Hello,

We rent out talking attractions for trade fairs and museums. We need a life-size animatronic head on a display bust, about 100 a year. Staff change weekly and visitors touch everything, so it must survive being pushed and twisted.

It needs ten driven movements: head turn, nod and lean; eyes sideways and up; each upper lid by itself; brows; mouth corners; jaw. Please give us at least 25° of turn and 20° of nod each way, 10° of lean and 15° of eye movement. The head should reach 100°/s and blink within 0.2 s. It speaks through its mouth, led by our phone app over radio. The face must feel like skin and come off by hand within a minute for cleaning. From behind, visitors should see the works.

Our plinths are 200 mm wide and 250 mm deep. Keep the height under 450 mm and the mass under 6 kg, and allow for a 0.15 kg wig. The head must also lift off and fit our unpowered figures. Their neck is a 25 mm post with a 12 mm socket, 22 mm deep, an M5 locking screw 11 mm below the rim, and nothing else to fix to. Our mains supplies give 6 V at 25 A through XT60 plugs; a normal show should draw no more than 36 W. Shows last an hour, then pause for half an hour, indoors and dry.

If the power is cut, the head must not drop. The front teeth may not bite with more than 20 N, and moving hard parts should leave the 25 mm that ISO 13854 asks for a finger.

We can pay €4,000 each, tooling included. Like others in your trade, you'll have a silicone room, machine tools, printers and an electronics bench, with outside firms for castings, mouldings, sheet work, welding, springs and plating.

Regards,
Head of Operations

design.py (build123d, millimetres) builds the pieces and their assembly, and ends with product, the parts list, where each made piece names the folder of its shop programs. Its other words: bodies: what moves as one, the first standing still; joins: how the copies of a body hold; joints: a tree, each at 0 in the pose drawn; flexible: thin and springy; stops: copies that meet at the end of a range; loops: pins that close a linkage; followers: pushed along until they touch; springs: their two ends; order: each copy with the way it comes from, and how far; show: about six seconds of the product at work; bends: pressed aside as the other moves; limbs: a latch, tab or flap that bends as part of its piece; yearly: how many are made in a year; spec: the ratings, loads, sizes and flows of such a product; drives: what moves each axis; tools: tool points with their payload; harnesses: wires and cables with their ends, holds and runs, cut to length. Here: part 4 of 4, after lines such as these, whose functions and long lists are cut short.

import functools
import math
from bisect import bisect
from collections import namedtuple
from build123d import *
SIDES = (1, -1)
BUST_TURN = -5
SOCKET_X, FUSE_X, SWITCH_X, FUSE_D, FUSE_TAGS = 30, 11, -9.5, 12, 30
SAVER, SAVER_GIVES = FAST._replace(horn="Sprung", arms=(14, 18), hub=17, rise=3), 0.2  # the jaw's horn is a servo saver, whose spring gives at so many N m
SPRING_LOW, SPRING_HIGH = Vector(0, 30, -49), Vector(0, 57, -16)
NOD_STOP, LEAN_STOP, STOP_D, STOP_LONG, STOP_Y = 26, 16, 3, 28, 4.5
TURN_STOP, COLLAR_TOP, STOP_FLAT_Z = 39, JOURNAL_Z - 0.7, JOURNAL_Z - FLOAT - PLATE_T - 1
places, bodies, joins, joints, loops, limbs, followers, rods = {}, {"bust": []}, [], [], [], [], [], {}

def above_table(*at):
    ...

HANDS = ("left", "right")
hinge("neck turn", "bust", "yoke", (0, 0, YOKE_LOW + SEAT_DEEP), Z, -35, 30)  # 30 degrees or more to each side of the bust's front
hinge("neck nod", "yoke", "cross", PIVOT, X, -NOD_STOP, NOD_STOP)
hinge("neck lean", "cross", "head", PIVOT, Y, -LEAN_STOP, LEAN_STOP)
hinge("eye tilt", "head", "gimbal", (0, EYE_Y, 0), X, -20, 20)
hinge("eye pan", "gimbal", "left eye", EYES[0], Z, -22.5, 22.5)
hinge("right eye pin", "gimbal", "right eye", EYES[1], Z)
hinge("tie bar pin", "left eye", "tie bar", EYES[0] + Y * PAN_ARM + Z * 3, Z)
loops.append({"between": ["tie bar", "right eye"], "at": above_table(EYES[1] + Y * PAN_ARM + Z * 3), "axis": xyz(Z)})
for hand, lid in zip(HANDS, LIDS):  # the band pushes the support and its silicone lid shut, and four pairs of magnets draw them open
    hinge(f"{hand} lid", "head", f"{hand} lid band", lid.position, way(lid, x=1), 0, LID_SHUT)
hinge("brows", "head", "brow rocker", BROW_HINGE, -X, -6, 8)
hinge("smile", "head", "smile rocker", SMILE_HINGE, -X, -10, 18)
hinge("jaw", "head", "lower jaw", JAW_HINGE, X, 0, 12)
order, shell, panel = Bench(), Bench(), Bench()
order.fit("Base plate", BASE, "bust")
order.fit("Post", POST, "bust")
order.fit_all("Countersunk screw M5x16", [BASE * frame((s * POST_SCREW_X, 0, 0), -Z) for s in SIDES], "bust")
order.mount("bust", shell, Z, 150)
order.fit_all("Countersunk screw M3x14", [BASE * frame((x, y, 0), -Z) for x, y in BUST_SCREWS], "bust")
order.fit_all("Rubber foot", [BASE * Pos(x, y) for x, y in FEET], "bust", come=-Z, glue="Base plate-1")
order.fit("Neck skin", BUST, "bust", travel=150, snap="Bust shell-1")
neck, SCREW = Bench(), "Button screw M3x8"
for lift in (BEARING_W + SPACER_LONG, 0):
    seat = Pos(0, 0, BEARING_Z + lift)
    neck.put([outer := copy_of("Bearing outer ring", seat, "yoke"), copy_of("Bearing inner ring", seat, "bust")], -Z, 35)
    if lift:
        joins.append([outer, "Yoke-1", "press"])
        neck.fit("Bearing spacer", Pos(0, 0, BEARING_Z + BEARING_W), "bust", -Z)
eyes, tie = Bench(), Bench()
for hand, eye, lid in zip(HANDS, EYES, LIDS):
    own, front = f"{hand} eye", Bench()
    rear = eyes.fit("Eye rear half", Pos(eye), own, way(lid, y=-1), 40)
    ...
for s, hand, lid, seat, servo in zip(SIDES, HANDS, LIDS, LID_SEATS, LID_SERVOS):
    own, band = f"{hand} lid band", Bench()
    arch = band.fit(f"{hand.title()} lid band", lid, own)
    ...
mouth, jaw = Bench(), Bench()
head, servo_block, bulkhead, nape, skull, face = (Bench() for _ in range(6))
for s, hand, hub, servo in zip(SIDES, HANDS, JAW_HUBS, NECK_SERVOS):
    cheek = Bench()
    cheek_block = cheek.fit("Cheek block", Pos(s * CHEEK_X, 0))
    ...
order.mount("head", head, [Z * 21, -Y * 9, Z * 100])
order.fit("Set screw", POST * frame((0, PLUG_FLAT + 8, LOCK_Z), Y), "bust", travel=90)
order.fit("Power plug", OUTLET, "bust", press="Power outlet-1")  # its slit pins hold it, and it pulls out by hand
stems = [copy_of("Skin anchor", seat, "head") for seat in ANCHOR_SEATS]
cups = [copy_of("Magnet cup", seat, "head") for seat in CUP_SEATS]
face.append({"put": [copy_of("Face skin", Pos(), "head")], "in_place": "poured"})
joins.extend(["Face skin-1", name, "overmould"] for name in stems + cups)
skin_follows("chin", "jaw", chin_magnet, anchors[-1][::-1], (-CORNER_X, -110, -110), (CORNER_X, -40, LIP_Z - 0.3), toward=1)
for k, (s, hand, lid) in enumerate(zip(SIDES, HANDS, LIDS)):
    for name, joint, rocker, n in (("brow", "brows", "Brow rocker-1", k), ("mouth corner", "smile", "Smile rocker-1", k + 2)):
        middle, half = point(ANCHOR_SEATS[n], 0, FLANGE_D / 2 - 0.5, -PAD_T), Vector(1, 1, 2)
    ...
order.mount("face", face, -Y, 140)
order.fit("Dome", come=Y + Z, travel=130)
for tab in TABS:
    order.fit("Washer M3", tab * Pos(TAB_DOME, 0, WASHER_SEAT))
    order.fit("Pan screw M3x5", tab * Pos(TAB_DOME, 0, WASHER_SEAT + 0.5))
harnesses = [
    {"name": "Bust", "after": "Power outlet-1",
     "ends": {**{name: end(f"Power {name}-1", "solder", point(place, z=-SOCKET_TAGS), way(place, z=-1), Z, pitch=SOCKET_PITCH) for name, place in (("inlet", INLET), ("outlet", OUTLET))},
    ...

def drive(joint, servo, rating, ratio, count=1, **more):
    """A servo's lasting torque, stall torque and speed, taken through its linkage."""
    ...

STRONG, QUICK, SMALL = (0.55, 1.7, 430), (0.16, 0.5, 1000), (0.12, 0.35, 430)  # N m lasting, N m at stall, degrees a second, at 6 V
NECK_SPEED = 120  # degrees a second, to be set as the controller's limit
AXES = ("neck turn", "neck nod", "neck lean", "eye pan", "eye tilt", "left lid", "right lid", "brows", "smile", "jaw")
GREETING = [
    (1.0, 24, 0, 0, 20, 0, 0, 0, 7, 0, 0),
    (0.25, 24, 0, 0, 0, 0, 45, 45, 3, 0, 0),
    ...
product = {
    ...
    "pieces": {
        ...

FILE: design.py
        "Tie mount": {"bought": "self-adhesive cable tie mount 10x10", "material": "PA6", "finish": "white plastic"},
        "Fuse holder nut": {"bought": f"ISO4035 M{FUSE_D}x1"},
        "Speaker": {"bought": "speaker 28 mm 8 ohm 1 W", "finish": "black plastic", "grams": 7},
        **{f"{hand.title()} eyelash": {"bought": f"strip eyelash, {hand}", "material": "PA6", "finish": "black plastic", "flexible": True} for hand in HANDS},
    },
    "bodies": bodies,
    "joins": joins,
    "joints": joints,
    "loops": loops,
    "stops": [*({"joint": "neck turn", "at": BUST_TURN + s * TURN_STOP, "between": ["Turn servo plate-1", "Neck shaft-1"]} for s in SIDES),
              *({"joint": "neck nod", "at": -s * NOD_STOP, "between": ["Cross-1", f"Stop pin-{k}"]} for k, s in enumerate(SIDES, 1)),
              *({"joint": "neck lean", "at": s * LEAN_STOP, "between": ["Head fork-1", "Cross-1"]} for s in SIDES)],
    "springs": [{"copy": "Balance spring-1", "from": ["yoke", above_table(SPRING_LOW)], "to": ["head", above_table(SPRING_HIGH)]}],
    "limbs": limbs,
    "followers": followers,
    # The skins are soft. No axis alone brings the head to the neck; two near their limits dent it where it has no backing. The jaw's sides stretch the cheeks.
    "bends": [["Neck skin-1", other] for other in ("Face skin-1", "Lower jaw-1", "Nape shell-1")] + [["Face skin-1", "Lower jaw-1"]],
    # Ratios are the least within each range. Nod and lean share two servos: together they nod, against each other they lean.
    "drives": [
        {**drive("neck turn", "turn", STRONG, 1.18), "speed": NECK_SPEED},
        {**drive("neck nod", "left neck", STRONG, 1.02, 2), "speed": NECK_SPEED, "with": "neck lean"},  # by both neck servos
        {**drive("neck lean", "right neck", STRONG, 0.68, 2), "speed": NECK_SPEED, "with": "neck nod"},  # by both neck servos
        {**drive("eye pan", "pan", SMALL, 1.19), "with": "eye tilt"},
        drive("eye tilt", "tilt", SMALL, 1),
        *(drive(f"{hand} lid", f"{hand} lid", SMALL, 1.17) for hand in HANDS),
        drive("brows", "brow", QUICK, 2),
        drive("smile", "smile", SMALL, 1.6),  # a full smile asks about 0.09 N m of a face of Shore 00-30
        drive("jaw", "jaw", (QUICK[0], SAVER_GIVES, QUICK[2]), 3.76),
    ],
    "tools": [{"on": "Dome-1", "at": above_table(0, 15, 114), "payload_kg": 0.15}],  # a wig
    "harnesses": harnesses,
    "order": order,
    "show": [{"move": dict(zip(AXES, pose)), "seconds": seconds} for seconds, *pose in GREETING],
    "spec": {"grams": 5000, "volts": 6, "watts": 36},
}
